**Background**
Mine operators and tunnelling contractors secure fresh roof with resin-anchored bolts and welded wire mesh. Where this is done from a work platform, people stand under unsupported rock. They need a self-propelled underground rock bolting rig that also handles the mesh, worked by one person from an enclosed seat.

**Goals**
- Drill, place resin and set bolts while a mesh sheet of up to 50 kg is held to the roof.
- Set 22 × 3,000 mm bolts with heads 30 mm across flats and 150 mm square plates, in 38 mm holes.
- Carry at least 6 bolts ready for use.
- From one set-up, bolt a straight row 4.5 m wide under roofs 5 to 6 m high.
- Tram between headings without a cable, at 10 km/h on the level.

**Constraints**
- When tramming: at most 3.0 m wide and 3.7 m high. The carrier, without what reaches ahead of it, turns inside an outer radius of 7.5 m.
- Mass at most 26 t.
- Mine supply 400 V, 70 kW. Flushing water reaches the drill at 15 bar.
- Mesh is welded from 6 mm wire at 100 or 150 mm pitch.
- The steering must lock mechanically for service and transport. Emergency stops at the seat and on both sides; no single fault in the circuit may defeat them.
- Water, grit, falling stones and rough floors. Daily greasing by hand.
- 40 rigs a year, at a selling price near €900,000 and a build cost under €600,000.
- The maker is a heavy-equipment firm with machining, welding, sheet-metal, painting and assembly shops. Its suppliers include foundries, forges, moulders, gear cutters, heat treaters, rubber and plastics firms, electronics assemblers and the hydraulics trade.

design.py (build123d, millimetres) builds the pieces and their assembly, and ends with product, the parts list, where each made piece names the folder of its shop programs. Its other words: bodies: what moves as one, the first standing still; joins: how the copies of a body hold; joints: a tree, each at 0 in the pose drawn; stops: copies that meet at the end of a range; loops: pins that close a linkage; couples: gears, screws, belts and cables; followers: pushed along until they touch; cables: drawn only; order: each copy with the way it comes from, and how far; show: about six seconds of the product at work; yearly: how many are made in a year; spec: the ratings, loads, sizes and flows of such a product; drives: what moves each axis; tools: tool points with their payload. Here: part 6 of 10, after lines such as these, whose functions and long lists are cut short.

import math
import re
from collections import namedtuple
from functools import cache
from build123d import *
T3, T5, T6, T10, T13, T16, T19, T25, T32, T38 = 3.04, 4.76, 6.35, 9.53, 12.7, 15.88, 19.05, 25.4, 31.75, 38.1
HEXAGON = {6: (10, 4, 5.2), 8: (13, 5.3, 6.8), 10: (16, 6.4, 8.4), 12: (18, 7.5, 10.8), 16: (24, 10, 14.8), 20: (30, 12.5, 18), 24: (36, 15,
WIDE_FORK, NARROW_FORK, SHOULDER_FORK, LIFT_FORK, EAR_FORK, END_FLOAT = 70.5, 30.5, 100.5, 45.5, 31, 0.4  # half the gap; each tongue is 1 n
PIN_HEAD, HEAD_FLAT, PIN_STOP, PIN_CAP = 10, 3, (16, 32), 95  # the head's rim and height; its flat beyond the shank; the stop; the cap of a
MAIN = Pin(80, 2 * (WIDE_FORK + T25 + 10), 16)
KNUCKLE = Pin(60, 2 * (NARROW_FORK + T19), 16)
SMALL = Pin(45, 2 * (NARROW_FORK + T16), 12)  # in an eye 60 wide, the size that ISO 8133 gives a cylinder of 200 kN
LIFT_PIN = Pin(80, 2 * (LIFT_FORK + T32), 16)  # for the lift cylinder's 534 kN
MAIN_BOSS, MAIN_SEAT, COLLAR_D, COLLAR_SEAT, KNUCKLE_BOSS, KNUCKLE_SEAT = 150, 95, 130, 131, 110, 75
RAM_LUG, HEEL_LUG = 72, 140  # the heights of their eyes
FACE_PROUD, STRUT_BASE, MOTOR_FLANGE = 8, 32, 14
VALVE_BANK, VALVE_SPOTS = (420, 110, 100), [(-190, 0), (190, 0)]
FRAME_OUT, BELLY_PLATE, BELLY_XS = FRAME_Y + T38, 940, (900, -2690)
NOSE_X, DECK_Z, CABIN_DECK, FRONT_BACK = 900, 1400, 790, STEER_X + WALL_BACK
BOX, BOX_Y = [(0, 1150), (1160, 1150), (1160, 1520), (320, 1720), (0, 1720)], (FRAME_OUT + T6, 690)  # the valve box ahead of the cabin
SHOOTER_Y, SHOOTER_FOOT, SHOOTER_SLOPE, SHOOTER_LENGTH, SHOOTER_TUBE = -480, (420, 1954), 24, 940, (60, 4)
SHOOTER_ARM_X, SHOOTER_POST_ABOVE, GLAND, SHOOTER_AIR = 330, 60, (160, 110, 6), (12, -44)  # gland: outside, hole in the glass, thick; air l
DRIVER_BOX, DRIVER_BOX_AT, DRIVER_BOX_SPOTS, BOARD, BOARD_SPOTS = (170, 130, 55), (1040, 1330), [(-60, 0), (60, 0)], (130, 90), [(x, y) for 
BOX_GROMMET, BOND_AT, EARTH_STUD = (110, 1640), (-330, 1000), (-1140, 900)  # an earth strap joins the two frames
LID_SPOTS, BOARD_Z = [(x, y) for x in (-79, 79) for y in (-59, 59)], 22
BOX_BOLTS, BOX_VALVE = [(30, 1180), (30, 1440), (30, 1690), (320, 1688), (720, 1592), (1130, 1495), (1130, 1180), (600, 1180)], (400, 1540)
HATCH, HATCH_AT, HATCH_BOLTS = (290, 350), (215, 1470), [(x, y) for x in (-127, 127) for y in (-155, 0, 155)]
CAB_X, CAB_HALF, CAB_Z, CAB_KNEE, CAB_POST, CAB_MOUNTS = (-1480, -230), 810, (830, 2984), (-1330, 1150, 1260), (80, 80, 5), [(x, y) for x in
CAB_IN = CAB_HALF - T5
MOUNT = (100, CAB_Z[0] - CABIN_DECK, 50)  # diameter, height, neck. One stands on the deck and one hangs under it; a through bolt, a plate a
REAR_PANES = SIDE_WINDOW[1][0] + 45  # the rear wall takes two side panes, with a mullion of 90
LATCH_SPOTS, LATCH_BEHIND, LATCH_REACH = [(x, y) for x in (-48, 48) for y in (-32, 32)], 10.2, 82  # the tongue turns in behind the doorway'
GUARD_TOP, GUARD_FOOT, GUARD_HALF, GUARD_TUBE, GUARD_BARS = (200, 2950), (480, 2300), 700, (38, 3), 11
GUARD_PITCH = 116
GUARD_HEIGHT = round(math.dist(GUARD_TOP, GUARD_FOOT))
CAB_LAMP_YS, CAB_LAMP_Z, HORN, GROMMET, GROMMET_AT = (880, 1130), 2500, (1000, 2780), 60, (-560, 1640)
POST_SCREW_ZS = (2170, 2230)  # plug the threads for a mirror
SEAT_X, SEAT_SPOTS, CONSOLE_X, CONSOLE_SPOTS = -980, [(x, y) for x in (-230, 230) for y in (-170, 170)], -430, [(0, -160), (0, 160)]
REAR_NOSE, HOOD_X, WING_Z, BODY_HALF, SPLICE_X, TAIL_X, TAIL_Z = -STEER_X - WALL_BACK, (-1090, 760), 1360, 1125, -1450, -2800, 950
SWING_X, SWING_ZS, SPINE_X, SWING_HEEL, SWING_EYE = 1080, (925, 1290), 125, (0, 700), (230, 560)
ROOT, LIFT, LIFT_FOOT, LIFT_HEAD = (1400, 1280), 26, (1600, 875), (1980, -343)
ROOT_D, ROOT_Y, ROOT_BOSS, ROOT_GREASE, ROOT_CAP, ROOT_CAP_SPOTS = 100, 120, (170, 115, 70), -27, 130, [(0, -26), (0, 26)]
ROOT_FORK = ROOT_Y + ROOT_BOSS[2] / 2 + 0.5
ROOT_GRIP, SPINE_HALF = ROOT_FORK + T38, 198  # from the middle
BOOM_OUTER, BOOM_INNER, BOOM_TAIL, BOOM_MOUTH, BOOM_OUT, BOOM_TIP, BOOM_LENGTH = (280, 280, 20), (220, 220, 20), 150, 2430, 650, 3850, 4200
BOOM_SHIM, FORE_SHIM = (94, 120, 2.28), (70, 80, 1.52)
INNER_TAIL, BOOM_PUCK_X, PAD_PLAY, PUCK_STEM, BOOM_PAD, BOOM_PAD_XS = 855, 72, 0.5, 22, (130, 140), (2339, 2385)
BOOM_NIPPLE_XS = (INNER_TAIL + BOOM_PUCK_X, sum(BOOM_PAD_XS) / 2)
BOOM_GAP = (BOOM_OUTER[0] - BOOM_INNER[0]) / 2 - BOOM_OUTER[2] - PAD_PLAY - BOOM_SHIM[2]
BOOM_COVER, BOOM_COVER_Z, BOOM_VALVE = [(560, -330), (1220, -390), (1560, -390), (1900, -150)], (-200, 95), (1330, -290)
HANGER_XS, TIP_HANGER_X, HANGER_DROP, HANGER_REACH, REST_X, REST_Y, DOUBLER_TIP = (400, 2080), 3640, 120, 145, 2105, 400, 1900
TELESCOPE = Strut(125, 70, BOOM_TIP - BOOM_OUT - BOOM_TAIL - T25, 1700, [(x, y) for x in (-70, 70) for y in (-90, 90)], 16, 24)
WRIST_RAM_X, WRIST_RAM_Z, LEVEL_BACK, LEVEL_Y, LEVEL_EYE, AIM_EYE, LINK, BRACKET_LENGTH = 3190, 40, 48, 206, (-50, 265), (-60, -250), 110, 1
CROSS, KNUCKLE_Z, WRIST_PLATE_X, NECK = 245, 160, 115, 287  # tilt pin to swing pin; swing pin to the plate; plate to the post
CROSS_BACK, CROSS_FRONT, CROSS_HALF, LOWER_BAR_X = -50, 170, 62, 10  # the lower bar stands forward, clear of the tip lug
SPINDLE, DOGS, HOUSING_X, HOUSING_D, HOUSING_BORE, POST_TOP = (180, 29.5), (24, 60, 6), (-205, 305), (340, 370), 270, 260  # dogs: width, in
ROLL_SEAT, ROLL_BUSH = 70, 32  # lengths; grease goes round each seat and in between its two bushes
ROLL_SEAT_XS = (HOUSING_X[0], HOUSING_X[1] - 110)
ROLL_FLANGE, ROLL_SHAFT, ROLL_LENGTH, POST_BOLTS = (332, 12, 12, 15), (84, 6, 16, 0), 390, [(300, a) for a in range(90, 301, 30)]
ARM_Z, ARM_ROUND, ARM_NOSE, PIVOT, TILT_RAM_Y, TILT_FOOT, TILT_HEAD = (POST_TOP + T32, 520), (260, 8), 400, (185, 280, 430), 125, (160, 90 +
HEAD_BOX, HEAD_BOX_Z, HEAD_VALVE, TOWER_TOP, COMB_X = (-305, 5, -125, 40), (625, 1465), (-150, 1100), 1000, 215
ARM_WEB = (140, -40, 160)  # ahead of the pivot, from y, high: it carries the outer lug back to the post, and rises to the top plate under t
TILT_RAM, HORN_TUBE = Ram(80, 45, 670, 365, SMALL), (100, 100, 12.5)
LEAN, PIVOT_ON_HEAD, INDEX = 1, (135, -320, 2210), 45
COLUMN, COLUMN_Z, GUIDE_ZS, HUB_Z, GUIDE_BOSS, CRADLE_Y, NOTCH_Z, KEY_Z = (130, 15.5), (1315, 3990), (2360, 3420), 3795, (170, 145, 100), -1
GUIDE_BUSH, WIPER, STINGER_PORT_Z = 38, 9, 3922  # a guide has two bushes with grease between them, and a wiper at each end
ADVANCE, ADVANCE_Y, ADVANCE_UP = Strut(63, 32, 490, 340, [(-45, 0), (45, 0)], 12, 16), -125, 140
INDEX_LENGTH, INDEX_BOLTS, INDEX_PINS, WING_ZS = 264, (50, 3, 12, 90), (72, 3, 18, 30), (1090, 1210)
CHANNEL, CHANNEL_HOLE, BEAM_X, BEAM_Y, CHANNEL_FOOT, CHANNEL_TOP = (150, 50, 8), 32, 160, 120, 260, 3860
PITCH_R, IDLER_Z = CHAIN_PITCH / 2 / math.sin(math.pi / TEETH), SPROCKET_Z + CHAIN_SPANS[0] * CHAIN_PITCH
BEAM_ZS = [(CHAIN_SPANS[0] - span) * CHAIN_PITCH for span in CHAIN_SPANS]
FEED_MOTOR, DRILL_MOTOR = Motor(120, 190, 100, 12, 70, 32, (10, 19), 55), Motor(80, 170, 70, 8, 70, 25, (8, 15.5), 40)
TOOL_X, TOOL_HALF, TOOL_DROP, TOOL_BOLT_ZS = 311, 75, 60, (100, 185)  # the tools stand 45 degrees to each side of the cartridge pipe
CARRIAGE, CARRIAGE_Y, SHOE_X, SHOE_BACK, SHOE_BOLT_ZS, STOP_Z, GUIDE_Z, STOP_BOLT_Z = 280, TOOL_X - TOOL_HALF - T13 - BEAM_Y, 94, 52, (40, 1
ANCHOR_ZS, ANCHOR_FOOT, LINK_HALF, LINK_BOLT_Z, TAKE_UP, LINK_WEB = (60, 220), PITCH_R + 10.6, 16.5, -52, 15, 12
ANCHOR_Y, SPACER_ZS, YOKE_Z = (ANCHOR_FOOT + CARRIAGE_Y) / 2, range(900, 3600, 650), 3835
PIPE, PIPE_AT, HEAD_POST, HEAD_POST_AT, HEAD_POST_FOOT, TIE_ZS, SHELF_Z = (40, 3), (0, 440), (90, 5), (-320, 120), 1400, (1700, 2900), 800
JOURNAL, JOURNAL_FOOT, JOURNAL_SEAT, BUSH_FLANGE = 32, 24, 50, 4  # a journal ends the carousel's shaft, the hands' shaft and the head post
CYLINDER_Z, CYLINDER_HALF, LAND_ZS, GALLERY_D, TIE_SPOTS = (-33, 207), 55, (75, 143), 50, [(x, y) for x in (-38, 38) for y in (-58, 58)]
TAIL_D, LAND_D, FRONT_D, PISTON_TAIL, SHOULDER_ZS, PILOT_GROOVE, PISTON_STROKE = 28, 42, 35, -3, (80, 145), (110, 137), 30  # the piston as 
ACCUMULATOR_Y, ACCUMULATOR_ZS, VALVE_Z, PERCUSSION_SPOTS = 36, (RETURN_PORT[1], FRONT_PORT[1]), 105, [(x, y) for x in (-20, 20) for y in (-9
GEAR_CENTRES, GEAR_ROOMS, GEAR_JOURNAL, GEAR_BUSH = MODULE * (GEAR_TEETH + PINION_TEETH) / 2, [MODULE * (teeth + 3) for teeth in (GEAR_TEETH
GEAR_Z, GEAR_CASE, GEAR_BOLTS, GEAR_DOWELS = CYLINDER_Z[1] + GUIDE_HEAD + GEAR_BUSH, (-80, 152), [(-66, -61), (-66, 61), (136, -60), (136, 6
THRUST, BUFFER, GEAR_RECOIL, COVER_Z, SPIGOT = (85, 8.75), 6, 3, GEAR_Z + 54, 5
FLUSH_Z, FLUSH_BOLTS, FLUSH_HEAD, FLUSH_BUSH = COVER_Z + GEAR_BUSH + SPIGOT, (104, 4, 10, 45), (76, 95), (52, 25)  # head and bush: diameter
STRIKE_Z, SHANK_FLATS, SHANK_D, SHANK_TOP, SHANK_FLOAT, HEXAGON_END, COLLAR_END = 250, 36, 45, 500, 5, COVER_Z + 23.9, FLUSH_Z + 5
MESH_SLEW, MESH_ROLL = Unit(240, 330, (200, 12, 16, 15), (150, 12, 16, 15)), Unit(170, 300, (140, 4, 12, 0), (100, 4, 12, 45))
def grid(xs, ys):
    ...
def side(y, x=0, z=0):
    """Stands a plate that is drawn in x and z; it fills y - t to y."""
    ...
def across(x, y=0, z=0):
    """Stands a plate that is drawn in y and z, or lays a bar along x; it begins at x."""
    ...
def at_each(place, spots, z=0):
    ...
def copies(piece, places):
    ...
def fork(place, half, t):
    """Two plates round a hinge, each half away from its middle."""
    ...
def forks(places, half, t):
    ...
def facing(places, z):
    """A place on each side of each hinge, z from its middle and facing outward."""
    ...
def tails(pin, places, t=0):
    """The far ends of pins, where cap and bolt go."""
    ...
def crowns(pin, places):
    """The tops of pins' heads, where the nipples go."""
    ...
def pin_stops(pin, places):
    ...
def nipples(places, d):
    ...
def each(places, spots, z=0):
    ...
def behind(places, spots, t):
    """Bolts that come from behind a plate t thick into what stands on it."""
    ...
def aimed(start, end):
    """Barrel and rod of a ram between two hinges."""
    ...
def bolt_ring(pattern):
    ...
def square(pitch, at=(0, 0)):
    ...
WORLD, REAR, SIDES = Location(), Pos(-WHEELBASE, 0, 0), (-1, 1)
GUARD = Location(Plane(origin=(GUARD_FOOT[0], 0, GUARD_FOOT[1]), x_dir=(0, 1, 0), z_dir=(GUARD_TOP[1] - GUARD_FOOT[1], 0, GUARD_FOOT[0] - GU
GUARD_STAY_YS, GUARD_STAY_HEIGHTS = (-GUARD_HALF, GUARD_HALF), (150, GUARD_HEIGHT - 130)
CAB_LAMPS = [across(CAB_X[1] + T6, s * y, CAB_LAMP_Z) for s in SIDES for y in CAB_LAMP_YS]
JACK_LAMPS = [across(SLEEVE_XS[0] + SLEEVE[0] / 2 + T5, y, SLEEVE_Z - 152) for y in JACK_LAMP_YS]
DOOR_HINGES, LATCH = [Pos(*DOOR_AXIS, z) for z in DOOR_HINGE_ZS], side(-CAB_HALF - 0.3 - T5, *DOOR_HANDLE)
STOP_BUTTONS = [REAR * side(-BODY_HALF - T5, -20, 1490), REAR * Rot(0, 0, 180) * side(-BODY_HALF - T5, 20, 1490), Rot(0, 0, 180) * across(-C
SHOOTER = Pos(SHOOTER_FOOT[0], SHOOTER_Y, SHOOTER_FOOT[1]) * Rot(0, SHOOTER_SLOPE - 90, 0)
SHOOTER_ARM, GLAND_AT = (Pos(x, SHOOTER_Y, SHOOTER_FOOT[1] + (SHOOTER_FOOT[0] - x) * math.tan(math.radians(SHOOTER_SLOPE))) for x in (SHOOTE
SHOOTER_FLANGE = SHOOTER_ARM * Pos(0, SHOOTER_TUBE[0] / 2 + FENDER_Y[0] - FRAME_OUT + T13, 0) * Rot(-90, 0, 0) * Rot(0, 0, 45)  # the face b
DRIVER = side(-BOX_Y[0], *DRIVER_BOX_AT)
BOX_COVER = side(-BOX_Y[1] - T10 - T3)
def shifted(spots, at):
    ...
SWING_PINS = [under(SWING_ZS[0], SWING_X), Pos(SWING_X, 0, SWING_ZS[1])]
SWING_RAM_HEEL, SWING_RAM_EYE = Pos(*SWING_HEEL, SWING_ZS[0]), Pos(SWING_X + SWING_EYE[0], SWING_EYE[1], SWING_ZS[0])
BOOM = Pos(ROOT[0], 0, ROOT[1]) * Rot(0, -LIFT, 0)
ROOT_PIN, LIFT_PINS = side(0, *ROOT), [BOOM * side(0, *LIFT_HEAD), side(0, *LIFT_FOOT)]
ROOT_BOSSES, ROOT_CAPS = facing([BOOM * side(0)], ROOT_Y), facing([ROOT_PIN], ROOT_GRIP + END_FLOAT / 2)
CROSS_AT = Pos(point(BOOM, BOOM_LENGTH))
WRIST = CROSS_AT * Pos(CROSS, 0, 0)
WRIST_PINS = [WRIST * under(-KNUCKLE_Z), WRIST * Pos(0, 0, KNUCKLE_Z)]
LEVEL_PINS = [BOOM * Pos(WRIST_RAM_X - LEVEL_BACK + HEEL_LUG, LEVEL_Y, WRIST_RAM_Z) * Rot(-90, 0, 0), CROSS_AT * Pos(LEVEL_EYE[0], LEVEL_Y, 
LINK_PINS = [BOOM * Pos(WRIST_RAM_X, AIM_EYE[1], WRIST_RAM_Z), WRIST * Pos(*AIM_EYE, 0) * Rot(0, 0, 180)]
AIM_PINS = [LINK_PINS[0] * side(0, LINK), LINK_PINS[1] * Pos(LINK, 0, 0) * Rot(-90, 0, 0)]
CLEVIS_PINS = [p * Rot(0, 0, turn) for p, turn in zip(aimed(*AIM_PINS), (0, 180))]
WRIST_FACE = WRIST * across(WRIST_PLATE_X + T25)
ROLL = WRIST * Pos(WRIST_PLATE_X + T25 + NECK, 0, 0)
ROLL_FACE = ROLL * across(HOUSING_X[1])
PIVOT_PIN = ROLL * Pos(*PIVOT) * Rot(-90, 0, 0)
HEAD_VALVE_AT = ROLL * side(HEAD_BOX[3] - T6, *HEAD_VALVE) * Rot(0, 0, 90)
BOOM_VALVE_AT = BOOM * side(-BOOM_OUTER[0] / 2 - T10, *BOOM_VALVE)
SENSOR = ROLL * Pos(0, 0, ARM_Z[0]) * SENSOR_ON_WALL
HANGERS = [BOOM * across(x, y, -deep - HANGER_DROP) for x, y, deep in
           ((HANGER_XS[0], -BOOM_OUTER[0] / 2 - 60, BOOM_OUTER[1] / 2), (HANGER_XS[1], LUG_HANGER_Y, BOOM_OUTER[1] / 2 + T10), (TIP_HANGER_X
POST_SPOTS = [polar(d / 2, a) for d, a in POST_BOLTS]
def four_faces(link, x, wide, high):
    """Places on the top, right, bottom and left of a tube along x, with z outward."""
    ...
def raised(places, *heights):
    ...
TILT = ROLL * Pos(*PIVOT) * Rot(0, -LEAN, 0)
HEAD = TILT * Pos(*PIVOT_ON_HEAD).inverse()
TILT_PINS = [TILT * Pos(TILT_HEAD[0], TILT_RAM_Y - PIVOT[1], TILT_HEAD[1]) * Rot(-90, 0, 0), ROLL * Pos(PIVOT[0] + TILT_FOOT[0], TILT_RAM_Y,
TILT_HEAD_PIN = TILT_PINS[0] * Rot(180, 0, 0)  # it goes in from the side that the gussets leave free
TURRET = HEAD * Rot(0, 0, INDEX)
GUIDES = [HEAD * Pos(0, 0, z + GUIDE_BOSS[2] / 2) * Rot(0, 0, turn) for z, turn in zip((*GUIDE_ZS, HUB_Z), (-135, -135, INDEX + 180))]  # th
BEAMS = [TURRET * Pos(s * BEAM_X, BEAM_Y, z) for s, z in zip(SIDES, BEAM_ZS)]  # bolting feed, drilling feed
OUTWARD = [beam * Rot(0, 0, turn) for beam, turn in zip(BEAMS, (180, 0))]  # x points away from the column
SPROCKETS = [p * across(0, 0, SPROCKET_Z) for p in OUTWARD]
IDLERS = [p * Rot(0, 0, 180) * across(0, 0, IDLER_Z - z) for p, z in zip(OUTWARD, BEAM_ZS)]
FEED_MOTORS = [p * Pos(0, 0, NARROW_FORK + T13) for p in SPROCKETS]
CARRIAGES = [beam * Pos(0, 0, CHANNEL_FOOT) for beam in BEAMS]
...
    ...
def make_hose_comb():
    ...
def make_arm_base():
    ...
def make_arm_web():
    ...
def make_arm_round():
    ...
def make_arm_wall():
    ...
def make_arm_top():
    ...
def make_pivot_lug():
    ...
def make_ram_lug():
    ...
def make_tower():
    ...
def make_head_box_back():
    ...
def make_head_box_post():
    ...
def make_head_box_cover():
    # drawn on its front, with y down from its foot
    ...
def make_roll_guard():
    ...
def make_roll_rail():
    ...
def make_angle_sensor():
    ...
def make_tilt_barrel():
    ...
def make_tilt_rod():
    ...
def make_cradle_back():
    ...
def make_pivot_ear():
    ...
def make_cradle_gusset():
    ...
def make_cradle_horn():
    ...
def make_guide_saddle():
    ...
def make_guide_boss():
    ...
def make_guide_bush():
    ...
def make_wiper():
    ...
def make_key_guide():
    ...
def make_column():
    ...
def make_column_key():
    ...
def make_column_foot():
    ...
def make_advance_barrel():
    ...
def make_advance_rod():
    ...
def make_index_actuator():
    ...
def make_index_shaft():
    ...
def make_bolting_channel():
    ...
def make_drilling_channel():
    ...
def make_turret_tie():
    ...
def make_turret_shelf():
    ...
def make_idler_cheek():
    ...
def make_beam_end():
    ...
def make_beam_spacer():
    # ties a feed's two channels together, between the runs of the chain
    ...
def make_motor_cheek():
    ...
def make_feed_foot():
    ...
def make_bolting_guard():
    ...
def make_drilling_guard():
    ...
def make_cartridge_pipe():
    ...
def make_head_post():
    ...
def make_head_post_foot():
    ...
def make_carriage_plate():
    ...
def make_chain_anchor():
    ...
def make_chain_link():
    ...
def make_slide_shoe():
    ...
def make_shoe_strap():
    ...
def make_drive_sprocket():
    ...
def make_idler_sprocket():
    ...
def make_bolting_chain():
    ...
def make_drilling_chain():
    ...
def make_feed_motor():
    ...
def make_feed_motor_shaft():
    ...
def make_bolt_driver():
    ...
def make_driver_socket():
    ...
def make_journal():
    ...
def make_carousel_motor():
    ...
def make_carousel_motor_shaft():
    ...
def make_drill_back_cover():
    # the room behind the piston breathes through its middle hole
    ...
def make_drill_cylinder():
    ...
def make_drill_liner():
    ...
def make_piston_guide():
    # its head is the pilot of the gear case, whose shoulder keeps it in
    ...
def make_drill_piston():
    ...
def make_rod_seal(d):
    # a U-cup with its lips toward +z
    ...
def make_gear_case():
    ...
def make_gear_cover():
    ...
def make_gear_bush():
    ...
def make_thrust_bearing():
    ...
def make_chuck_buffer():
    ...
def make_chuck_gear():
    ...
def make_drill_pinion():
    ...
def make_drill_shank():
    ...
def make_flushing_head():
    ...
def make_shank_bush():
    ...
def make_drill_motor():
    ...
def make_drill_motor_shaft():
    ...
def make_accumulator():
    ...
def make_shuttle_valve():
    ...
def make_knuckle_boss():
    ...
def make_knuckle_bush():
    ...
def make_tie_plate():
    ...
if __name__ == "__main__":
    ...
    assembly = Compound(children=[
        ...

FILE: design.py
        *copies(make_bolt(10, 25), behind(JACK_LAMPS, [(0, 0)], T5)),  # Bolt M10x25
        SHOOTER * Pos(0, 0, SHOOTER_LENGTH) * make_shooter_cap(),  # Shooter cap
        *copies(make_cap_screw(12, 45), at_each(SHOOTER_FLANGE, bolt_ring(MESH_ROLL.base), T13)),  # Screw M12x45
        *copies(make_nut(12), behind([SHOOTER_FLANGE], bolt_ring(MESH_ROLL.base), T13)),  # Nut M12
        across(FRONT_BACK + T38, *BOND_AT) * make_bolt(8, 16),  # Bolt M8x16
        REAR * Rot(0, 0, 180) * across(T38 - REAR_NOSE, -BOND_AT[0], BOND_AT[1]) * make_bolt(8, 16),  # Bolt M8x16
        # valve box
        side(-FRAME_OUT, *BOX_GROMMET) * make_grommet(),  # Grommet
        side(-BOX_Y[0], *BOX_VALVE) * make_valve_bank(),  # Valve bank
        *copies(make_bolt(10, 25), behind([side(-BOX_Y[0], *BOX_VALVE)], VALVE_SPOTS, T6)),  # Bolt M10x25
        DRIVER * make_driver_box(),  # Driver box
        DRIVER * Pos(0, 0, BOARD_Z) * make_driver_board(),  # Driver board
        *copies(make_cap_screw(3, 10), at_each(DRIVER, BOARD_SPOTS, BOARD_Z + 1.6)),  # Screw M3x10
        DRIVER * Pos(0, 0, DRIVER_BOX[2]) * make_driver_box_lid(),  # Driver box lid
        *copies(make_cap_screw(3, 10), at_each(DRIVER, LID_SPOTS, DRIVER_BOX[2] + 4)),  # Screw M3x10
        *copies(make_bolt(8, 16), behind([DRIVER], DRIVER_BOX_SPOTS, T6)),  # Bolt M8x16
        side(-BOX_Y[1] - T10) * make_valve_box_cover(),  # Valve box cover
        *copies(make_cover_handle(), [BOX_COVER * Pos(HATCH_AT[0], 1400, T10), BOX_COVER * Pos(760, 1400, 0)]),  # Cover handle
        *copies(make_nut(12), behind([BOX_COVER], shifted(HATCH_BOLTS, HATCH_AT), T3)),  # Nut M12
        BOX_COVER * Pos(*HATCH_AT, 0) * make_hatch(),  # Hatch
        *copies(make_bolt(12, 30), at_each(BOX_COVER, shifted(HATCH_BOLTS, HATCH_AT), T10)),  # Bolt M12x30
        *copies(make_bolt(8, 16), at_each(BOX_COVER, BOX_BOLTS)),  # Bolt M8x16
        # cabin
        *copies(make_cabin_mount(), at_each(WORLD, CAB_MOUNTS, CABIN_DECK)),  # Cabin mount
        Pos(0, 0, CAB_Z[0]) * make_cabin_floor(),  # Cabin floor
        *copies(make_cabin_front_post(), [Pos(CAB_X[1] - CAB_POST[0] / 2, s * (CAB_IN - CAB_POST[1] / 2), CAB_Z[0] + T10) for s in SIDES]),  # Cabin front post
        across(CAB_X[1] - T5) * make_cabin_front_wall(),  # Cabin front wall
        side(CAB_IN) * make_cabin_knee(),  # Cabin knee
        *copies(make_cabin_rear_post(), [Pos(CAB_X[0] + CAB_POST[0] / 2, s * (CAB_IN - CAB_POST[1] / 2), CAB_KNEE[2] + 70) for s in SIDES]),  # Cabin rear post
        across(CAB_X[0]) * make_cabin_rear_wall(),  # Cabin rear wall
        *copies(make_cabin_rail(), [side(CAB_IN - CAB_POST[1], x, CAB_Z[1] - CAB_POST[1] / 2) for x in (CAB_X[0] + CAB_POST[0] / 2, CAB_X[1] - CAB_POST[0] / 2)]),  # Cabin rail
        side(-CAB_IN) * make_cabin_door_wall(),  # Cabin door wall
        side(CAB_HALF) * make_cabin_left_wall(),  # Cabin left wall
        across(CAB_X[0] - 20, 0, CAB_Z[1]) * make_cabin_roof(),  # Cabin roof
        *copies(make_lamp_bracket(), [across(CAB_X[1]), across(CAB_X[1] + T6) * Rot(0, 180, 0)]),  # Lamp bracket
        Pos(-380, -CAB_HALF, 1400) * make_handrail(),  # Handrail
        Pos(CAB_X[0] + 10, -CAB_IN + 10, CAB_Z[1] + T6) * make_antenna_mast(),  # Antenna mast
        *copies(make_guard_cheek(), [side(y + T10 / 2) for y in GUARD_STAY_YS]),  # Guard cheek
        *copies(make_guard_hoop(), [GUARD, GUARD * Rot(0, 180, 0)]),  # Guard hoop
        *copies(make_guard_bar(), [GUARD * side(GUARD_HEIGHT - GUARD_TUBE[0] / 2, (k - (GUARD_BARS - 1) / 2) * GUARD_PITCH) for k in range(GUARD_BARS)]),  # Guard bar
        *copies(make_guard_bar(), [GUARD * across(x, GUARD_HEIGHT / 2, 14) for x in (GUARD_TUBE[0] - GUARD_HEIGHT, 0)]),  # Guard bar
        across(CAB_X[1]) * make_screen_seal(),  # Screen seal
        across(CAB_X[1] + 4) * make_screen_glass(),  # Screen glass
        GLAND_AT * across(-GLAND[2] / 2) * make_shooter_gland(),  # Shooter gland
        *copies(make_side_window_seal(), [across(CAB_X[0] - 4, -REAR_PANES), Rot(0, 0, 180) * across(-CAB_X[0], -REAR_PANES)]),  # Side window seal
        *copies(make_side_glass(), [across(CAB_X[0] - 12, -REAR_PANES), Rot(0, 0, 180) * across(4 - CAB_X[0], -REAR_PANES)]),  # Side glass
        side(CAB_HALF + 4) * make_side_window_seal(),  # Side window seal
        side(CAB_HALF + 12) * make_side_glass(),  # Side glass
        across(CAB_X[1] - T5, *GROMMET_AT) * make_grommet(),  # Grommet
        Pos(SEAT_X, 0, CAB_Z[0] + T10) * make_seat(),  # Seat
        Pos(CONSOLE_X, 0, CAB_Z[0] + T10) * make_console(),  # Console
        *copies(make_bolt(10, 25), at_each(Pos(SEAT_X, 0, CAB_Z[0] + T10), SEAT_SPOTS, 10) + at_each(Pos(CONSOLE_X, 0, CAB_Z[0] + T10), CONSOLE_SPOTS, 10)),  # Bolt M10x25

        STOP_BUTTONS[2] * make_stop_button(),  # Stop button
        *copies(make_bolt(8, 16), behind(STOP_BUTTONS[2:], [(-25, 0), (25, 0)], T5)),  # Bolt M8x16
        *copies(make_lamp(), CAB_LAMPS),  # Lamp
        *copies(make_lamp_lens(), CAB_LAMPS),  # Lamp lens
        *copies(make_bolt(10, 25), behind(CAB_LAMPS, [(0, 0)], T6)),  # Bolt M10x25
        across(CAB_X[1] + T6, -HORN[0], HORN[1]) * make_horn(),  # Horn
        *copies(make_bolt(8, 16), [across(CAB_X[1], s * (CAB_IN - CAB_POST[1] / 2), z) for s in SIDES for z in POST_SCREW_ZS]),  # Bolt M8x16
        *copies(make_bolt(10, 25), behind([across(CAB_X[1] + T6, -HORN[0], HORN[1])], [(0, 0)], T6)),  # Bolt M10x25
        *copies(make_bolt(20, 200), at_each(WORLD, CAB_MOUNTS, CAB_Z[0] + T10)),  # Bolt M20x200
        *copies(make_cabin_mount(), behind([Pos(0, 0, CABIN_DECK)], CAB_MOUNTS, T32)),  # Cabin mount
        *copies(make_doubler(), behind([Pos(0, 0, CABIN_DECK)], CAB_MOUNTS, T32 + MOUNT[1])),  # Doubler
        *copies(make_nut(20), [p for lock in (0, HEXAGON[20][2]) for p in behind([Pos(0, 0, CABIN_DECK)], CAB_MOUNTS, T32 + MOUNT[1] + T6 + lock)]),  # Nut M20
        side(-CAB_HALF - 0.3) * make_door(),  # Door
        DOOR_HINGES[0] * make_hinge_socket(),  # Hinge socket
        DOOR_HINGES[0] * make_hinge_leaf(),  # Hinge leaf
        DOOR_HINGES[1] * make_hinge_socket(),  # Hinge socket
        DOOR_HINGES[1] * make_hinge_leaf(),  # Hinge leaf
        side(-CAB_HALF - 0.3 - T5) * make_side_window_seal(),  # Side window seal
        side(-CAB_HALF - 4.3 - T5) * make_side_glass(),  # Side glass
        LATCH * make_door_handle(),  # Door handle
        LATCH * make_door_latch(),  # Door latch
        *copies(make_bolt(8, 16), behind([LATCH], LATCH_SPOTS, T5)),  # Bolt M8x16
        # swing post
        aimed(SWING_RAM_HEEL, SWING_RAM_EYE)[0] * make_swing_barrel(),  # Swing barrel
        aimed(SWING_RAM_HEEL, SWING_RAM_EYE)[1] * make_swing_rod(),  # Swing rod
        *copies(make_knuckle_pin(), [SWING_RAM_HEEL]),  # Knuckle pin
        *copies(make_pin_stop(), pin_stops(KNUCKLE, [SWING_RAM_HEEL])),  # Pin stop
        *copies(make_grease_nipple(), crowns(KNUCKLE, [SWING_RAM_HEEL])),  # Grease nipple
        *copies(make_pin_cap(), tails(KNUCKLE, [SWING_RAM_HEEL])),  # Pin cap
        *copies(make_bolt(16, 40), tails(KNUCKLE, [SWING_RAM_HEEL], T10)),  # Bolt M16x40
        across(SWING_X + SPINE_X) * make_post_spine(),  # Post spine
        *copies(make_post_ear(), fork(SWING_PINS[1], EAR_FORK, T19)),  # Post ear
        *copies(make_main_boss(), SWING_PINS),  # Main boss
        *copies(make_root_lug(), fork(ROOT_PIN, ROOT_FORK, T38)),  # Root lug
        ROOT_PIN * Pos(ROOT_D / 2 + HEAD_FLAT + 0.5, 0, ROOT_GRIP) * make_pin_stop(),  # Pin stop
        *copies(make_lift_foot_lug(), fork(LIFT_PINS[1], LIFT_FORK, T32)),  # Lift foot lug
        *copies(make_swing_lever(), fork(Pos(SWING_X, 0, SWING_ZS[0]), NARROW_FORK, T19)),  # Swing lever
        *copies(make_main_bush(), facing(SWING_PINS, 10)),  # Main bush
        *copies(make_grease_nipple(), nipples(SWING_PINS, MAIN_BOSS)),  # Grease nipple
        *copies(make_main_pin(), SWING_PINS),  # Main pin
        *copies(make_pin_stop(), pin_stops(MAIN, SWING_PINS)),  # Pin stop
        *copies(make_pin_cap(), tails(MAIN, SWING_PINS)),  # Pin cap
        *copies(make_bolt(16, 40), tails(MAIN, SWING_PINS, T10)),  # Bolt M16x40
        *copies(make_knuckle_pin(), [SWING_RAM_EYE]),  # Knuckle pin
        *copies(make_pin_stop(), pin_stops(KNUCKLE, [SWING_RAM_EYE])),  # Pin stop
        *copies(make_grease_nipple(), crowns(KNUCKLE, [SWING_RAM_EYE])),  # Grease nipple
        *copies(make_pin_cap(), tails(KNUCKLE, [SWING_RAM_EYE])),  # Pin cap
        *copies(make_bolt(16, 40), tails(KNUCKLE, [SWING_RAM_EYE], T10)),  # Bolt M16x40
        # boom
        BOOM * across(BOOM_TAIL + T25) * make_boom_outer_tube(),  # Boom outer tube
        BOOM * across(BOOM_TAIL) * make_boom_tail_plate(),  # Boom tail plate
        *copies(make_root_ear(), fork(BOOM * side(0), ROOT_Y - T38 / 2, T38)),  # Root ear
        *copies(make_root_boss(), ROOT_BOSSES),  # Root boss
        *copies(make_lift_head_lug(), fork(LIFT_PINS[0], LIFT_FORK, T32)),  # Lift head lug
        BOOM * across(BOOM_MOUTH - T19) * make_mouth_collar(),  # Mouth collar
        *copies(make_mouth_doubler(), four_faces(BOOM, 0, *BOOM_OUTER[:2])),  # Mouth doubler
        BOOM_VALVE_AT * Pos(0, 0, -T10) * make_valve_plate(),  # Valve plate
        *copies(make_hose_hanger(), HANGERS[:2]),  # Hose hanger
        BOOM * Pos(0, 0, BOOM_COVER_Z[1]) * make_boom_cover_top(),  # Boom cover top
        BOOM * Pos(0, 0, BOOM_COVER_Z[0]) * make_boom_cover(),  # Boom cover
        BOOM * Pos(REST_X, BOOM_OUTER[0] / 2 + T10, 0) * Rot(-90, 0, 0) * make_cradle_horn(),  # Cradle horn
        BOOM * side(REST_Y + T13) * make_rest_bracket(),  # Rest bracket
        BOOM * Pos(2620, REST_Y, -290) * Rot(0, 0, 90) * make_weld_pad(),  # Weld pad
        *copies(make_root_bush(), ROOT_BOSSES),  # Root bush
        *copies(make_grease_nipple(), nipples([p * Pos(0, 0, ROOT_GREASE) for p in ROOT_BOSSES], ROOT_BOSS[0])),  # Grease nipple
        BOOM * Pos(2620, REST_Y, T10 - 290) * make_rest_pad(),  # Rest pad
        BOOM_VALVE_AT * make_valve_bank(),  # Valve bank
        *copies(make_bolt(10, 25), behind([BOOM_VALVE_AT], VALVE_SPOTS, T10)),  # Bolt M10x25
        BOOM * across(INNER_TAIL) * make_boom_inner_tube(),  # Boom inner tube
        BOOM * across(BOOM_TIP) * make_tip_plate(),  # Tip plate
        *copies(make_tip_lug(), forks([BOOM * side(0, BOOM_LENGTH)], WIDE_FORK, T25)),  # Tip lug
        *copies(make_main_collar(), facing([BOOM * side(0, BOOM_LENGTH)], WIDE_FORK)),  # Main collar
        *copies(make_level_gusset(), fork(BOOM, BOOM_INNER[1] / 2, T19)),  # Level gusset
        BOOM * across(WRIST_RAM_X - LEVEL_BACK - T25, BOOM_INNER[0] / 2) * make_bracket_plate(),  # Bracket plate
        *copies(make_heel_lug(), fork(LEVEL_PINS[0] * Rot(0, 0, 90), NARROW_FORK, T16)),  # Heel lug
        *copies(make_heel_lug(), fork(LINK_PINS[0], NARROW_FORK, T16)),  # Heel lug
        HANGERS[2] * make_hose_hanger(),  # Hose hanger
        BOOM * Pos(BOOM_TIP + T25 / 2, 0, 0) * make_wrist_hoop(),  # Wrist hoop
        BOOM * make_wrist_rail(),  # Wrist rail
        *copies(make_boom_shim(), BOOM_PUCKS),  # Boom shim
        *copies(make_puck(), raised(BOOM_PUCKS, BOOM_SHIM[2])),  # Puck
        BOOM * across(BOOM_TAIL + T25) * make_telescope_barrel(),  # Telescope barrel
        BOOM * across(BOOM_TIP) * make_telescope_rod(),  # Telescope rod
        BOOM * across(BOOM_TIP + T25) * make_bolt(24, 70),  # Bolt M24x70
        *copies(make_cap_screw(16, 50), behind([BOOM * across(BOOM_TAIL + T25)], TELESCOPE.spots, T25)),  # Screw M16x50
        *copies(make_boom_pad(), raised(BOOM_PADS, PAD_PLAY)),  # Boom pad
        *copies(make_boom_shim(), raised(BOOM_PADS, PAD_PLAY + BOOM_GAP, (BOOM_OUTER[0] - BOOM_INNER[0]) / 2 + T10)),  # Boom shim
        *copies(make_bolt(16, 40), each(four_faces(BOOM, 0, *BOOM_OUTER[:2]), grid(BOOM_PAD_XS, [0]), T10 + BOOM_SHIM[2])),  # Bolt M16x40
        *copies(make_grease_nipple(), [p for x in BOOM_NIPPLE_XS for p in four_faces(BOOM, x, *BOOM_OUTER[:2])]),  # Grease nipple
        ROOT_PIN * make_root_pin(),  # Root pin
        *copies(make_root_cap(), ROOT_CAPS),  # Root cap
        *copies(make_bolt(16, 40), each(ROOT_CAPS, ROOT_CAP_SPOTS, T10)),  # Bolt M16x40
        aimed(*LIFT_PINS)[0] * make_lift_barrel(),  # Lift barrel
        aimed(*LIFT_PINS)[1] * make_lift_rod(),  # Lift rod
        *copies(make_lift_pin(), LIFT_PINS[1:]),  # Lift pin
        *copies(make_pin_stop(), pin_stops(LIFT_PIN, LIFT_PINS[1:])),  # Pin stop
        *copies(make_grease_nipple(), crowns(LIFT_PIN, LIFT_PINS[1:])),  # Grease nipple
        *copies(make_pin_cap(), tails(LIFT_PIN, LIFT_PINS[1:])),  # Pin cap
        *copies(make_bolt(16, 40), tails(LIFT_PIN, LIFT_PINS[1:], T10)),  # Bolt M16x40
        *copies(make_lift_pin(), LIFT_PINS[:1]),  # Lift pin
        *copies(make_pin_stop(), pin_stops(LIFT_PIN, LIFT_PINS[:1])),  # Pin stop
        *copies(make_grease_nipple(), crowns(LIFT_PIN, LIFT_PINS[:1])),  # Grease nipple
        *copies(make_pin_cap(), tails(LIFT_PIN, LIFT_PINS[:1])),  # Pin cap
        *copies(make_bolt(16, 40), tails(LIFT_PIN, LIFT_PINS[:1], T10)),  # Bolt M16x40
        # wrist cross
        CROSS_AT * across(CROSS_FRONT, LEVEL_Y - NARROW_FORK - BOOM_INNER[1] / 2, -BRACKET_LENGTH / 2) * Rot(0, 0, 90) * make_bracket_plate(),  # Bracket plate
        *copies(make_cross_ear(), forks([CROSS_AT * side(0)], CROSS_HALF - T38, T38)),  # Cross ear
        *copies(make_main_boss(), [CROSS_AT * side(0) * Rot(0, 0, LIFT)]),  # Main boss
        *copies(make_cross_tongue(), [CROSS_AT * Pos(0, 0, s * KNUCKLE_Z - T38 / 2) for s in SIDES]),  # Cross tongue
        *copies(make_knuckle_boss(), WRIST_PINS),  # Knuckle boss
        *copies(make_cross_bar(), [p * Pos(x, 0, 0) for p, x in zip(fork(CROSS_AT, KNUCKLE_Z + T38 / 2, T38), (0, LOWER_BAR_X))]),  # Cross bar
        *copies(make_level_eye_lug(), fork(CROSS_AT * side(LEVEL_Y), NARROW_FORK, T16)),  # Level eye lug
        *copies(make_main_bush(), facing([CROSS_AT * side(0)], 10)),  # Main bush
        *copies(make_grease_nipple(), nipples([CROSS_AT * side(0) * Rot(0, 0, LIFT)], MAIN_BOSS)),  # Grease nipple
        *copies(make_knuckle_bush(), WRIST_PINS),  # Knuckle bush
        *copies(make_main_pin(), [BOOM * side(0, BOOM_LENGTH)]),  # Main pin
        *copies(make_pin_stop(), pin_stops(MAIN, [BOOM * side(0, BOOM_LENGTH)])),  # Pin stop
        *copies(make_pin_cap(), tails(MAIN, [BOOM * side(0, BOOM_LENGTH)])),  # Pin cap
        *copies(make_bolt(16, 40), tails(MAIN, [BOOM * side(0, BOOM_LENGTH)], T10)),  # Bolt M16x40
        aimed(*LEVEL_PINS)[0] * make_level_barrel(),  # Level barrel
        aimed(*LEVEL_PINS)[1] * make_level_rod(),  # Level rod
        *copies(make_small_pin(), LEVEL_PINS[:1]),  # Small pin
        *copies(make_pin_stop(), pin_stops(SMALL, LEVEL_PINS[:1])),  # Pin stop
        *copies(make_grease_nipple(), crowns(SMALL, LEVEL_PINS[:1])),  # Grease nipple
        *copies(make_small_cap(), tails(SMALL, LEVEL_PINS[:1])),  # Small cap
        *copies(make_bolt(12, 30), tails(SMALL, LEVEL_PINS[:1], T10)),  # Bolt M12x30
        *copies(make_small_pin(), LEVEL_PINS[1:]),  # Small pin
        *copies(make_pin_stop(), pin_stops(SMALL, LEVEL_PINS[1:])),  # Pin stop
        *copies(make_grease_nipple(), crowns(SMALL, LEVEL_PINS[1:])),  # Grease nipple
        *copies(make_small_cap(), tails(SMALL, LEVEL_PINS[1:])),  # Small cap
        *copies(make_bolt(12, 30), tails(SMALL, LEVEL_PINS[1:], T10)),  # Bolt M12x30
        aimed(*AIM_PINS)[0] * make_aim_barrel(),  # Aim barrel
        aimed(*AIM_PINS)[1] * make_aim_rod(),  # Aim rod
        *copies(make_cardan_link(), LINK_PINS),  # Cardan link
        *copies(make_small_pin(), CLEVIS_PINS[:1]),  # Small pin
        *copies(make_grease_nipple(), crowns(SMALL, CLEVIS_PINS[:1])),  # Grease nipple
        *copies(make_small_cap(), tails(SMALL, AIM_PINS[:1])),  # Small cap
        *copies(make_bolt(12, 30), tails(SMALL, AIM_PINS[:1], T10)),  # Bolt M12x30
        *copies(make_small_pin(), CLEVIS_PINS[1:]),  # Small pin
        *copies(make_grease_nipple(), crowns(SMALL, CLEVIS_PINS[1:])),  # Grease nipple
        *copies(make_small_cap(), tails(SMALL, AIM_PINS[1:])),  # Small cap
        *copies(make_bolt(12, 30), tails(SMALL, AIM_PINS[1:], T10)),  # Bolt M12x30
        *copies(make_small_pin(), LINK_PINS[:1]),  # Small pin
        *copies(make_pin_stop(), pin_stops(SMALL, LINK_PINS[:1])),  # Pin stop
        *copies(make_grease_nipple(), crowns(SMALL, LINK_PINS[:1])),  # Grease nipple
        *copies(make_small_cap(), tails(SMALL, LINK_PINS[:1])),  # Small cap
        *copies(make_bolt(12, 30), tails(SMALL, LINK_PINS[:1], T10)),  # Bolt M12x30
        # roll unit
        WRIST_FACE * Pos(0, 0, -T25) * make_wrist_plate(),  # Wrist plate
        WRIST_FACE * Pos(0, 0, -T25) * make_spindle(),  # Spindle
        ROLL_FACE * Pos(0, 0, -T25) * make_spindle_end(),  # Spindle end
        *copies(make_wrist_lug(), forks(WRIST_PINS, NARROW_FORK, T19)),  # Wrist lug
        *copies(make_aim_eye_lug(), fork(WRIST, NARROW_FORK, T16)),  # Aim eye lug
        WRIST_FACE * Pos(0, 0, 0.25) * make_roll_spacer(),  # Roll spacer
        ROLL * make_roll_housing(),  # Roll housing
        *copies(make_roll_seat(), [ROLL * across(x) for x in ROLL_SEAT_XS]),  # Roll seat
        ROLL * across(COMB_X) * make_hose_comb(),  # Hose comb
        *copies(make_roll_bush(), [ROLL * across(x + along) for x in ROLL_SEAT_XS for along in (0, ROLL_SEAT - ROLL_BUSH)]),  # Roll bush
        *copies(make_grease_nipple(), [p for x, d in zip(ROLL_SEAT_XS, HOUSING_D) for p in nipples([ROLL * Pos(x + ROLL_SEAT / 2, 0, 0)], d)]),  # Grease nipple
        ROLL_FACE * make_roll_actuator(),  # Roll actuator
        ROLL_FACE * make_roll_shaft(),  # Roll shaft
        *copies(make_cap_screw(12, 45), at_each(ROLL_FACE, bolt_ring(ROLL_FLANGE), 22)),  # Screw M12x45
        *copies(make_cap_screw(16, 50), behind([ROLL_FACE], bolt_ring(ROLL_SHAFT), T25)),  # Screw M16x50
        *copies(make_knuckle_pin(), WRIST_PINS),  # Knuckle pin
        *copies(make_pin_stop(), pin_stops(KNUCKLE, WRIST_PINS)),  # Pin stop
        *copies(make_grease_nipple(), crowns(KNUCKLE, WRIST_PINS)),  # Grease nipple
        *copies(make_pin_cap(), tails(KNUCKLE, WRIST_PINS)),  # Pin cap
        *copies(make_bolt(16, 40), tails(KNUCKLE, WRIST_PINS, T10)),  # Bolt M16x40
        *copies(make_small_pin(), LINK_PINS[1:]),  # Small pin
        *copies(make_pin_stop(), pin_stops(SMALL, LINK_PINS[1:])),  # Pin stop
        *copies(make_grease_nipple(), crowns(SMALL, LINK_PINS[1:])),  # Grease nipple
        *copies(make_small_cap(), tails(SMALL, LINK_PINS[1:])),  # Small cap
        *copies(make_bolt(12, 30), tails(SMALL, LINK_PINS[1:], T10)),  # Bolt M12x30
        # head arm with its valve box
        ROLL * Pos(0, 0, POST_TOP) * make_arm_base(),  # Arm base
        ROLL * Pos(0, 0, ARM_Z[0]) * make_arm_round(),  # Arm round
        *copies(make_pivot_lug(), forks([PIVOT_PIN], WIDE_FORK, T25)),  # Pivot lug
        *copies(make_main_collar(), facing([PIVOT_PIN], WIDE_FORK)),  # Main collar
        ROLL * across(PIVOT[0] + ARM_WEB[0], 0, ARM_Z[0]) * make_arm_web(),  # Arm web
        ROLL * Pos(0, 0, ARM_Z[0]) * make_arm_wall(),  # Arm wall
        ROLL * Pos(0, 0, ARM_Z[1]) * make_arm_top(),  # Arm top
        *copies(make_ram_lug(), fork(TILT_PINS[1], NARROW_FORK, T16)),  # Ram lug
        ROLL * Pos(0, 0, ARM_Z[1] + T13) * make_tower(),  # Tower
        ROLL * side(HEAD_BOX[3]) * make_head_box_back(),  # Head box back
        *copies(make_head_box_post(), [ROLL * across(x, HEAD_BOX[3] - T6 - 40, HEAD_BOX_Z[0] + 10) for x in (HEAD_BOX[0] + T3, HEAD_BOX[1] - T3 - T10)]),  # Head box post
        ROLL * make_roll_guard(),  # Roll guard
        ROLL * make_roll_rail(),  # Roll rail
        *copies(make_cap_screw(16, 50), at_each(ROLL, POST_SPOTS, ARM_Z[0])),  # Screw M16x50
        SENSOR * make_angle_sensor(),  # Angle sensor
        *copies(make_bolt(8, 16), behind([SENSOR], [(0, 0)], T6)),  # Bolt M8x16
        HEAD_VALVE_AT * make_valve_bank(),  # Valve bank
        *copies(make_bolt(10, 25), behind([HEAD_VALVE_AT], VALVE_SPOTS, T6)),  # Bolt M10x25
        ROLL * Pos(0, HEAD_BOX[2], HEAD_BOX_Z[0]) * Rot(-90, 0, 0) * make_head_box_cover(),  # Head box cover
        *copies(make_bolt(8, 16), [ROLL * Pos(x, HEAD_BOX[3] - T6 - 20, HEAD_BOX_Z[0] + z) * Rot(0, turn, 0) for x, turn in zip(HEAD_BOX[:2], (-90, 90)) for z in (70, 420, 770)]),  # Bolt M8x16
        # head: cradle
        HEAD * side(CRADLE_Y) * make_cradle_back(),  # Cradle back
        TILT * Pos(0, CRADLE_Y - T25 - PIVOT_ON_HEAD[1], 150) * Rot(0, 0, -90) * make_bracket_plate(),  # Bracket plate
        *copies(make_pivot_ear(), forks([TILT * side(0)], EAR_FORK, T19)),  # Pivot ear
        *copies(make_main_boss(), [TILT * side(0) * Rot(0, 0, -90)]),  # Main boss
        *copies(make_cradle_gusset(), [TILT * across(TILT_HEAD[0] - HORN_TUBE[0] / 2 - T13), TILT * across(TILT_HEAD[0] + HORN_TUBE[0] / 2, 0, -T25)]),  # Cradle gusset
        TILT * side(CRADLE_Y - T25 - PIVOT_ON_HEAD[1], TILT_HEAD[0], TILT_HEAD[1] + RAM_LUG + HORN_TUBE[0] / 2) * make_cradle_horn(),  # Cradle horn
        *copies(make_ram_lug(), fork(TILT_PINS[0] * Rot(0, 0, 180), NARROW_FORK, T16)),  # Ram lug
        HEAD * Pos(0, 0, NOTCH_Z) * make_key_guide(),  # Key guide
        HEAD * Pos(260 + HANGER_DROP, CRADLE_Y - 114, 2540) * Rot(0, 0, 90) * make_hose_hanger(),  # Hose hanger
        *copies(make_guide_saddle(), [HEAD * Pos(0, 0, z + up) for z in GUIDE_ZS for up in (5, GUIDE_BOSS[2] - 5 - T19)]),  # Guide saddle
        *copies(make_guide_boss(), [p * Pos(0, 0, -GUIDE_BOSS[2] / 2) for p in GUIDES[:2]]),  # Guide boss
        *copies(make_main_bush(), facing([TILT * side(0)], 10)),  # Main bush
        *copies(make_grease_nipple(), nipples([TILT * side(0) * Rot(0, 0, -90)], MAIN_BOSS)),  # Grease nipple
        *copies(make_guide_bush(), facing(GUIDES[:2], GUIDE_BOSS[2] / 2 - WIPER - GUIDE_BUSH)),  # Guide bush
        *copies(make_wiper(), facing(GUIDES[:2], GUIDE_BOSS[2] / 2 - WIPER)),  # Wiper

        *copies(make_grease_nipple(), nipples(GUIDES[:2], GUIDE_BOSS[0])),  # Grease nipple
        *copies(make_main_pin(), [PIVOT_PIN]),  # Main pin
        *copies(make_pin_stop(), pin_stops(MAIN, [PIVOT_PIN])),  # Pin stop
        *copies(make_pin_cap(), tails(MAIN, [PIVOT_PIN])),  # Pin cap
        *copies(make_bolt(16, 40), tails(MAIN, [PIVOT_PIN], T10)),  # Bolt M16x40
        aimed(*TILT_PINS)[0] * make_tilt_barrel(),  # Tilt barrel
        aimed(*TILT_PINS)[1] * make_tilt_rod(),  # Tilt rod
        *copies(make_small_pin(), TILT_PINS[1:]),  # Small pin
        *copies(make_pin_stop(), pin_stops(SMALL, TILT_PINS[1:])),  # Pin stop
        *copies(make_grease_nipple(), crowns(SMALL, TILT_PINS[1:])),  # Grease nipple
        *copies(make_small_cap(), tails(SMALL, TILT_PINS[1:])),  # Small cap
        *copies(make_bolt(12, 30), tails(SMALL, TILT_PINS[1:], T10)),  # Bolt M12x30
        *copies(make_small_pin(), [TILT_HEAD_PIN]),  # Small pin
        *copies(make_pin_stop(), pin_stops(SMALL, [TILT_HEAD_PIN])),  # Pin stop
        *copies(make_grease_nipple(), crowns(SMALL, [TILT_HEAD_PIN])),  # Grease nipple
        *copies(make_small_cap(), tails(SMALL, [TILT_HEAD_PIN])),  # Small cap
        *copies(make_bolt(12, 30), tails(SMALL, [TILT_HEAD_PIN], T10)),  # Bolt M12x30
        # head: column with advance cylinder and index actuator
        HEAD * Pos(0, 0, COLUMN_Z[0]) * make_column(),  # Column
        HEAD * Pos(0, 0, COLUMN_Z[0] - T19) * make_column_foot(),  # Column foot
        HEAD * Pos(0, -COLUMN[0] / 2 - 13, KEY_Z[0]) * make_column_key(),  # Column key
        HEAD * Pos(0, ADVANCE_Y, COLUMN_Z[0]) * make_advance_barrel(),  # Advance barrel
        HEAD * Pos(0, ADVANCE_Y, NOTCH_Z) * make_advance_rod(),  # Advance rod
        *copies(make_cap_screw(12, 45), behind([HEAD * Pos(0, ADVANCE_Y, COLUMN_Z[0])], ADVANCE.spots, T19)),  # Screw M12x45
        HEAD * Pos(0, 0, COLUMN_Z[0] - T19 - INDEX_LENGTH) * make_index_shaft(),  # Index shaft
        TURRET * Pos(0, 0, COLUMN_Z[0] - T19 - INDEX_LENGTH) * make_index_actuator(),  # Index actuator
        *copies(make_cap_screw(12, 280), behind([HEAD * Pos(0, 0, COLUMN_Z[0] - T19)], bolt_ring(INDEX_BOLTS), INDEX_LENGTH)),  # Screw M12x280
        HEAD * Pos(0, ADVANCE_Y, NOTCH_Z + T19) * make_bolt(16, 40),  # Bolt M16x40
        # head: turret
        channels(0)[0] * make_bolting_channel(),  # Bolting channel
        TURRET * Pos(0, 0, SHELF_Z - T19) * make_turret_shelf(),  # Turret shelf
        *copies(make_turret_tie(), TIES),  # Turret tie
        channels(1)[0] * make_drilling_channel(),  # Drilling channel
        GUIDES[2] * Pos(0, 0, -GUIDE_BOSS[2] / 2) * make_guide_boss(),  # Guide boss
        *copies(make_beam_end(), [beam * Pos(0, 0, CHANNEL_FOOT - T10) for beam in BEAMS]),  # Beam end
        *copies(make_beam_spacer(), [TURRET * side(BEAM_Y + T13 / 2, s * BEAM_X, z) for s in SIDES for z in SPACER_ZS]),  # Beam spacer
        channels(0)[1] * make_bolting_channel(),  # Bolting channel
        channels(1)[1] * make_drilling_channel(),  # Drilling channel
        *copies(make_tie_plate(), [TURRET * side(BEAM_Y - CHANNEL[0] / 2, s * BEAM_X, YOKE_Z) for s in SIDES[::-1]]),  # Tie plate
        *copies(make_idler_cheek(), forks([beam * across(0, 0, IDLER_Z - z) for beam, z in zip(BEAMS, BEAM_ZS)], NARROW_FORK, T16)),  # Idler cheek
        *copies(make_motor_cheek(), forks(SPROCKETS, NARROW_FORK, T13)),  # Motor cheek
        *copies(make_feed_foot(), [BEAMS[0] * Pos(0, 0, T10) * Rot(0, 180, 0), BEAMS[1]]),  # Feed foot
        OUTWARD[0] * side(CHANNEL[0] / 2 + T10) * make_bolting_guard(),  # Bolting guard
        OUTWARD[1] * side(-CHANNEL[0] / 2) * make_drilling_guard(),  # Drilling guard
        *copies(make_head_post_foot(), [TURRET * Pos(0, 0, z) for z in (HEAD_POST_FOOT + 40, 3200)]),  # Head post foot
        TURRET * Pos(*HEAD_POST_AT, HEAD_POST_FOOT) * make_head_post(),  # Head post
        TURRET * Pos(*HEAD_POST_AT, GUIDE_Z - JOURNAL_FOOT) * make_journal(),  # Journal
        TURRET * Pos(*PIPE_AT, 20) * make_cartridge_pipe(),  # Cartridge pipe
        *copies(make_guide_bush(), facing(GUIDES[2:], GUIDE_BOSS[2] / 2 - WIPER - GUIDE_BUSH)),  # Guide bush
        *copies(make_wiper(), facing(GUIDES[2:], GUIDE_BOSS[2] / 2 - WIPER)),  # Wiper
        *copies(make_grease_nipple(), nipples(GUIDES[2:], GUIDE_BOSS[0])),  # Grease nipple
        *copies(make_drive_sprocket(), SPROCKETS),  # Drive sprocket
        FEED_MOTORS[0] * make_feed_motor(),  # Feed motor
        FEED_MOTORS[0] * make_feed_motor_shaft(),  # Feed motor shaft
        FEED_MOTORS[1] * make_feed_motor(),  # Feed motor
        FEED_MOTORS[1] * make_feed_motor_shaft(),  # Feed motor shaft
        *copies(make_bolt(12, 30), each(FEED_MOTORS, square(FEED_MOTOR.pitch), MOTOR_FLANGE)),  # Bolt M12x30
        *copies(make_idler_sprocket(), IDLERS),  # Idler sprocket
        *copies(make_small_pin(), IDLERS),  # Small pin
        *copies(make_pin_stop(), pin_stops(SMALL, IDLERS)),  # Pin stop
        *copies(make_grease_nipple(), crowns(SMALL, IDLERS)),  # Grease nipple
        *copies(make_small_cap(), tails(SMALL, IDLERS)),  # Small cap
        *copies(make_bolt(12, 30), tails(SMALL, IDLERS, T10)),  # Bolt M12x30
        SPROCKETS[0] * make_bolting_chain(),  # Bolting chain
        SPROCKETS[1] * make_drilling_chain(),  # Drilling chain
        # head: bolting carriage
        CARRIAGE_PLATES[0] * make_carriage_plate(),  # Carriage plate
        CARRIAGES[0] * across(-T25 / 2) * make_chain_anchor(),  # Chain anchor
        *copies(make_chain_link(), CHAIN_LINKS[0]),  # Chain link
        *copies(make_cap_screw(12, 45), each(CHAIN_LINKS[0], [(0, ANCHOR_Y)], TAKE_UP + LINK_WEB)),  # Screw M12x45
        *copies(make_cap_screw(12, 45), [p * across(LINK_HALF, ANCHOR_Y, LINK_BOLT_Z) for p in CHAIN_LINKS[0]]),  # Screw M12x45
        *copies(make_nut(12), behind([p * across(-LINK_HALF, ANCHOR_Y, LINK_BOLT_Z) for p in CHAIN_LINKS[0]], [(0, 0)], 0)),  # Nut M12
        *copies(make_slide_shoe(), shoes(0)),  # Slide shoe
        *copies(make_shoe_strap(), [CARRIAGES[0] * side(SHOE_BACK, s * SHOE_X) for s in SIDES]),  # Shoe strap
        *copies(make_bolt(10, 65), at_each(CARRIAGES[0] * side(SHOE_BACK - T3), grid((-SHOE_X, SHOE_X), SHOE_BOLT_ZS))),  # Bolt M10x65
        DRIVER_AT * make_bolt_driver(),  # Bolt driver
        DRIVER_AT * make_driver_socket(),  # Driver socket
        *copies(make_bolt(16, 40), at_each(DRIVER_AT * side(-TOOL_HALF - T13), grid([0], TOOL_BOLT_ZS))),  # Bolt M16x40
        # head: rock drill and its carriage
        CARRIAGE_PLATES[1] * make_carriage_plate(),  # Carriage plate
        CARRIAGES[1] * across(-T25 / 2) * make_chain_anchor(),  # Chain anchor
        *copies(make_chain_link(), CHAIN_LINKS[1]),  # Chain link
        *copies(make_cap_screw(12, 45), each(CHAIN_LINKS[1], [(0, ANCHOR_Y)], TAKE_UP + LINK_WEB)),  # Screw M12x45
        *copies(make_cap_screw(12, 45), [p * across(LINK_HALF, ANCHOR_Y, LINK_BOLT_Z) for p in CHAIN_LINKS[1]]),  # Screw M12x45
        *copies(make_nut(12), behind([p * across(-LINK_HALF, ANCHOR_Y, LINK_BOLT_Z) for p in CHAIN_LINKS[1]], [(0, 0)], 0)),  # Nut M12
        *copies(make_slide_shoe(), shoes(1)),  # Slide shoe
        *copies(make_shoe_strap(), [CARRIAGES[1] * side(SHOE_BACK, s * SHOE_X) for s in SIDES]),  # Shoe strap
        *copies(make_bolt(10, 65), at_each(CARRIAGES[1] * side(SHOE_BACK - T3), grid((-SHOE_X, SHOE_X), SHOE_BOLT_ZS))),  # Bolt M10x65
        DRILL * make_gear_case(),  # Gear case
        DRILL * Pos(0, 0, GEAR_Z - GEAR_BUSH) * make_gear_bush(),  # Gear bush
        DRILL_MOTOR_AT * make_drill_motor(),  # Drill motor
        DRILL_MOTOR_AT * make_drill_motor_shaft(),  # Drill motor shaft
        *copies(make_cap_screw(8, 25), at_each(DRILL_MOTOR_AT, square(DRILL_MOTOR.pitch), MOTOR_FLANGE)),  # Screw M8x25
        DRILL * Pos(0, 0, GEAR_Z) * make_chuck_buffer(),  # Chuck buffer
        DRILL * Pos(0, 0, GEAR_Z + BUFFER) * make_thrust_bearing(),  # Thrust bearing
        DRILL * make_chuck_gear(),  # Chuck gear
        DRILL * Pos(GEAR_CENTRES, 0, GEAR_Z + 0.2) * make_drill_pinion(),  # Drill pinion
        *copies(make_dowel(), at_each(DRILL, GEAR_DOWELS, COVER_Z - 9)),  # Dowel
        DRILL * make_gear_cover(),  # Gear cover
        DRILL * Pos(0, 0, COVER_Z) * make_gear_bush(),  # Gear bush
        *copies(make_cap_screw(12, 45), at_each(DRILL, GEAR_BOLTS, FLUSH_Z)),  # Screw M12x45
        DRILL * make_drill_shank(),  # Drill shank
        DRILL * Pos(0, 0, FLUSH_Z) * make_flushing_head(),  # Flushing head
        *copies(make_shank_bush(), [DRILL * Pos(0, 0, FLUSH_Z + FLUSH_HEAD[1] - FLUSH_BUSH[1]), DRILL * Pos(GEAR_CENTRES, 0, COVER_Z)]),  # Shank bush
        *copies(make_rod_seal(SHANK_D), FLUSH_SEALS),  # Water seal
        *copies(make_bolt(10, 25), at_each(DRILL, bolt_ring(FLUSH_BOLTS), FLUSH_Z + 12)),  # Bolt M10x25
        DRILL * make_drill_cylinder(),  # Drill cylinder
        DRILL * make_piston_guide(),  # Piston guide
        PISTON_SEALS[1] * make_rod_seal(FRONT_D),  # Nose seal
        DRILL * make_drill_piston(),  # Drill piston
        DRILL * make_drill_liner(),  # Drill liner
        PISTON_SEALS[0] * make_rod_seal(TAIL_D),  # Tail seal
        DRILL * Pos(0, 0, CYLINDER_Z[0] - T19) * make_drill_back_cover(),  # Drill back cover
        *copies(make_cap_screw(12, 280), behind([DRILL * Pos(0, 0, CYLINDER_Z[0])], TIE_SPOTS, T19)),  # Screw M12x280
        *copies(make_accumulator(), [DRILL * Pos(-CYLINDER_HALF, ACCUMULATOR_Y, z) * Rot(0, -90, 0) for z in ACCUMULATOR_ZS]),  # Accumulator
        PERCUSSION_VALVE * make_shuttle_valve(),  # Shuttle valve
        *copies(make_cap_screw(8, 25), at_each(PERCUSSION_VALVE, PERCUSSION_SPOTS, 14)),  # Screw M8x25
        *copies(make_bolt(16, 40), at_each(DRILL * side(-TOOL_HALF - T13), grid([0], TOOL_BOLT_ZS))),  # Bolt M16x40
        # head: carousel and bolt hands
        CAROUSEL_BASE * make_carousel_motor(),  # Carousel motor
        CAROUSEL * make_carousel_motor_shaft(),  # Carousel motor shaft
        HAND_BASE * make_carousel_motor(),  # Carousel motor
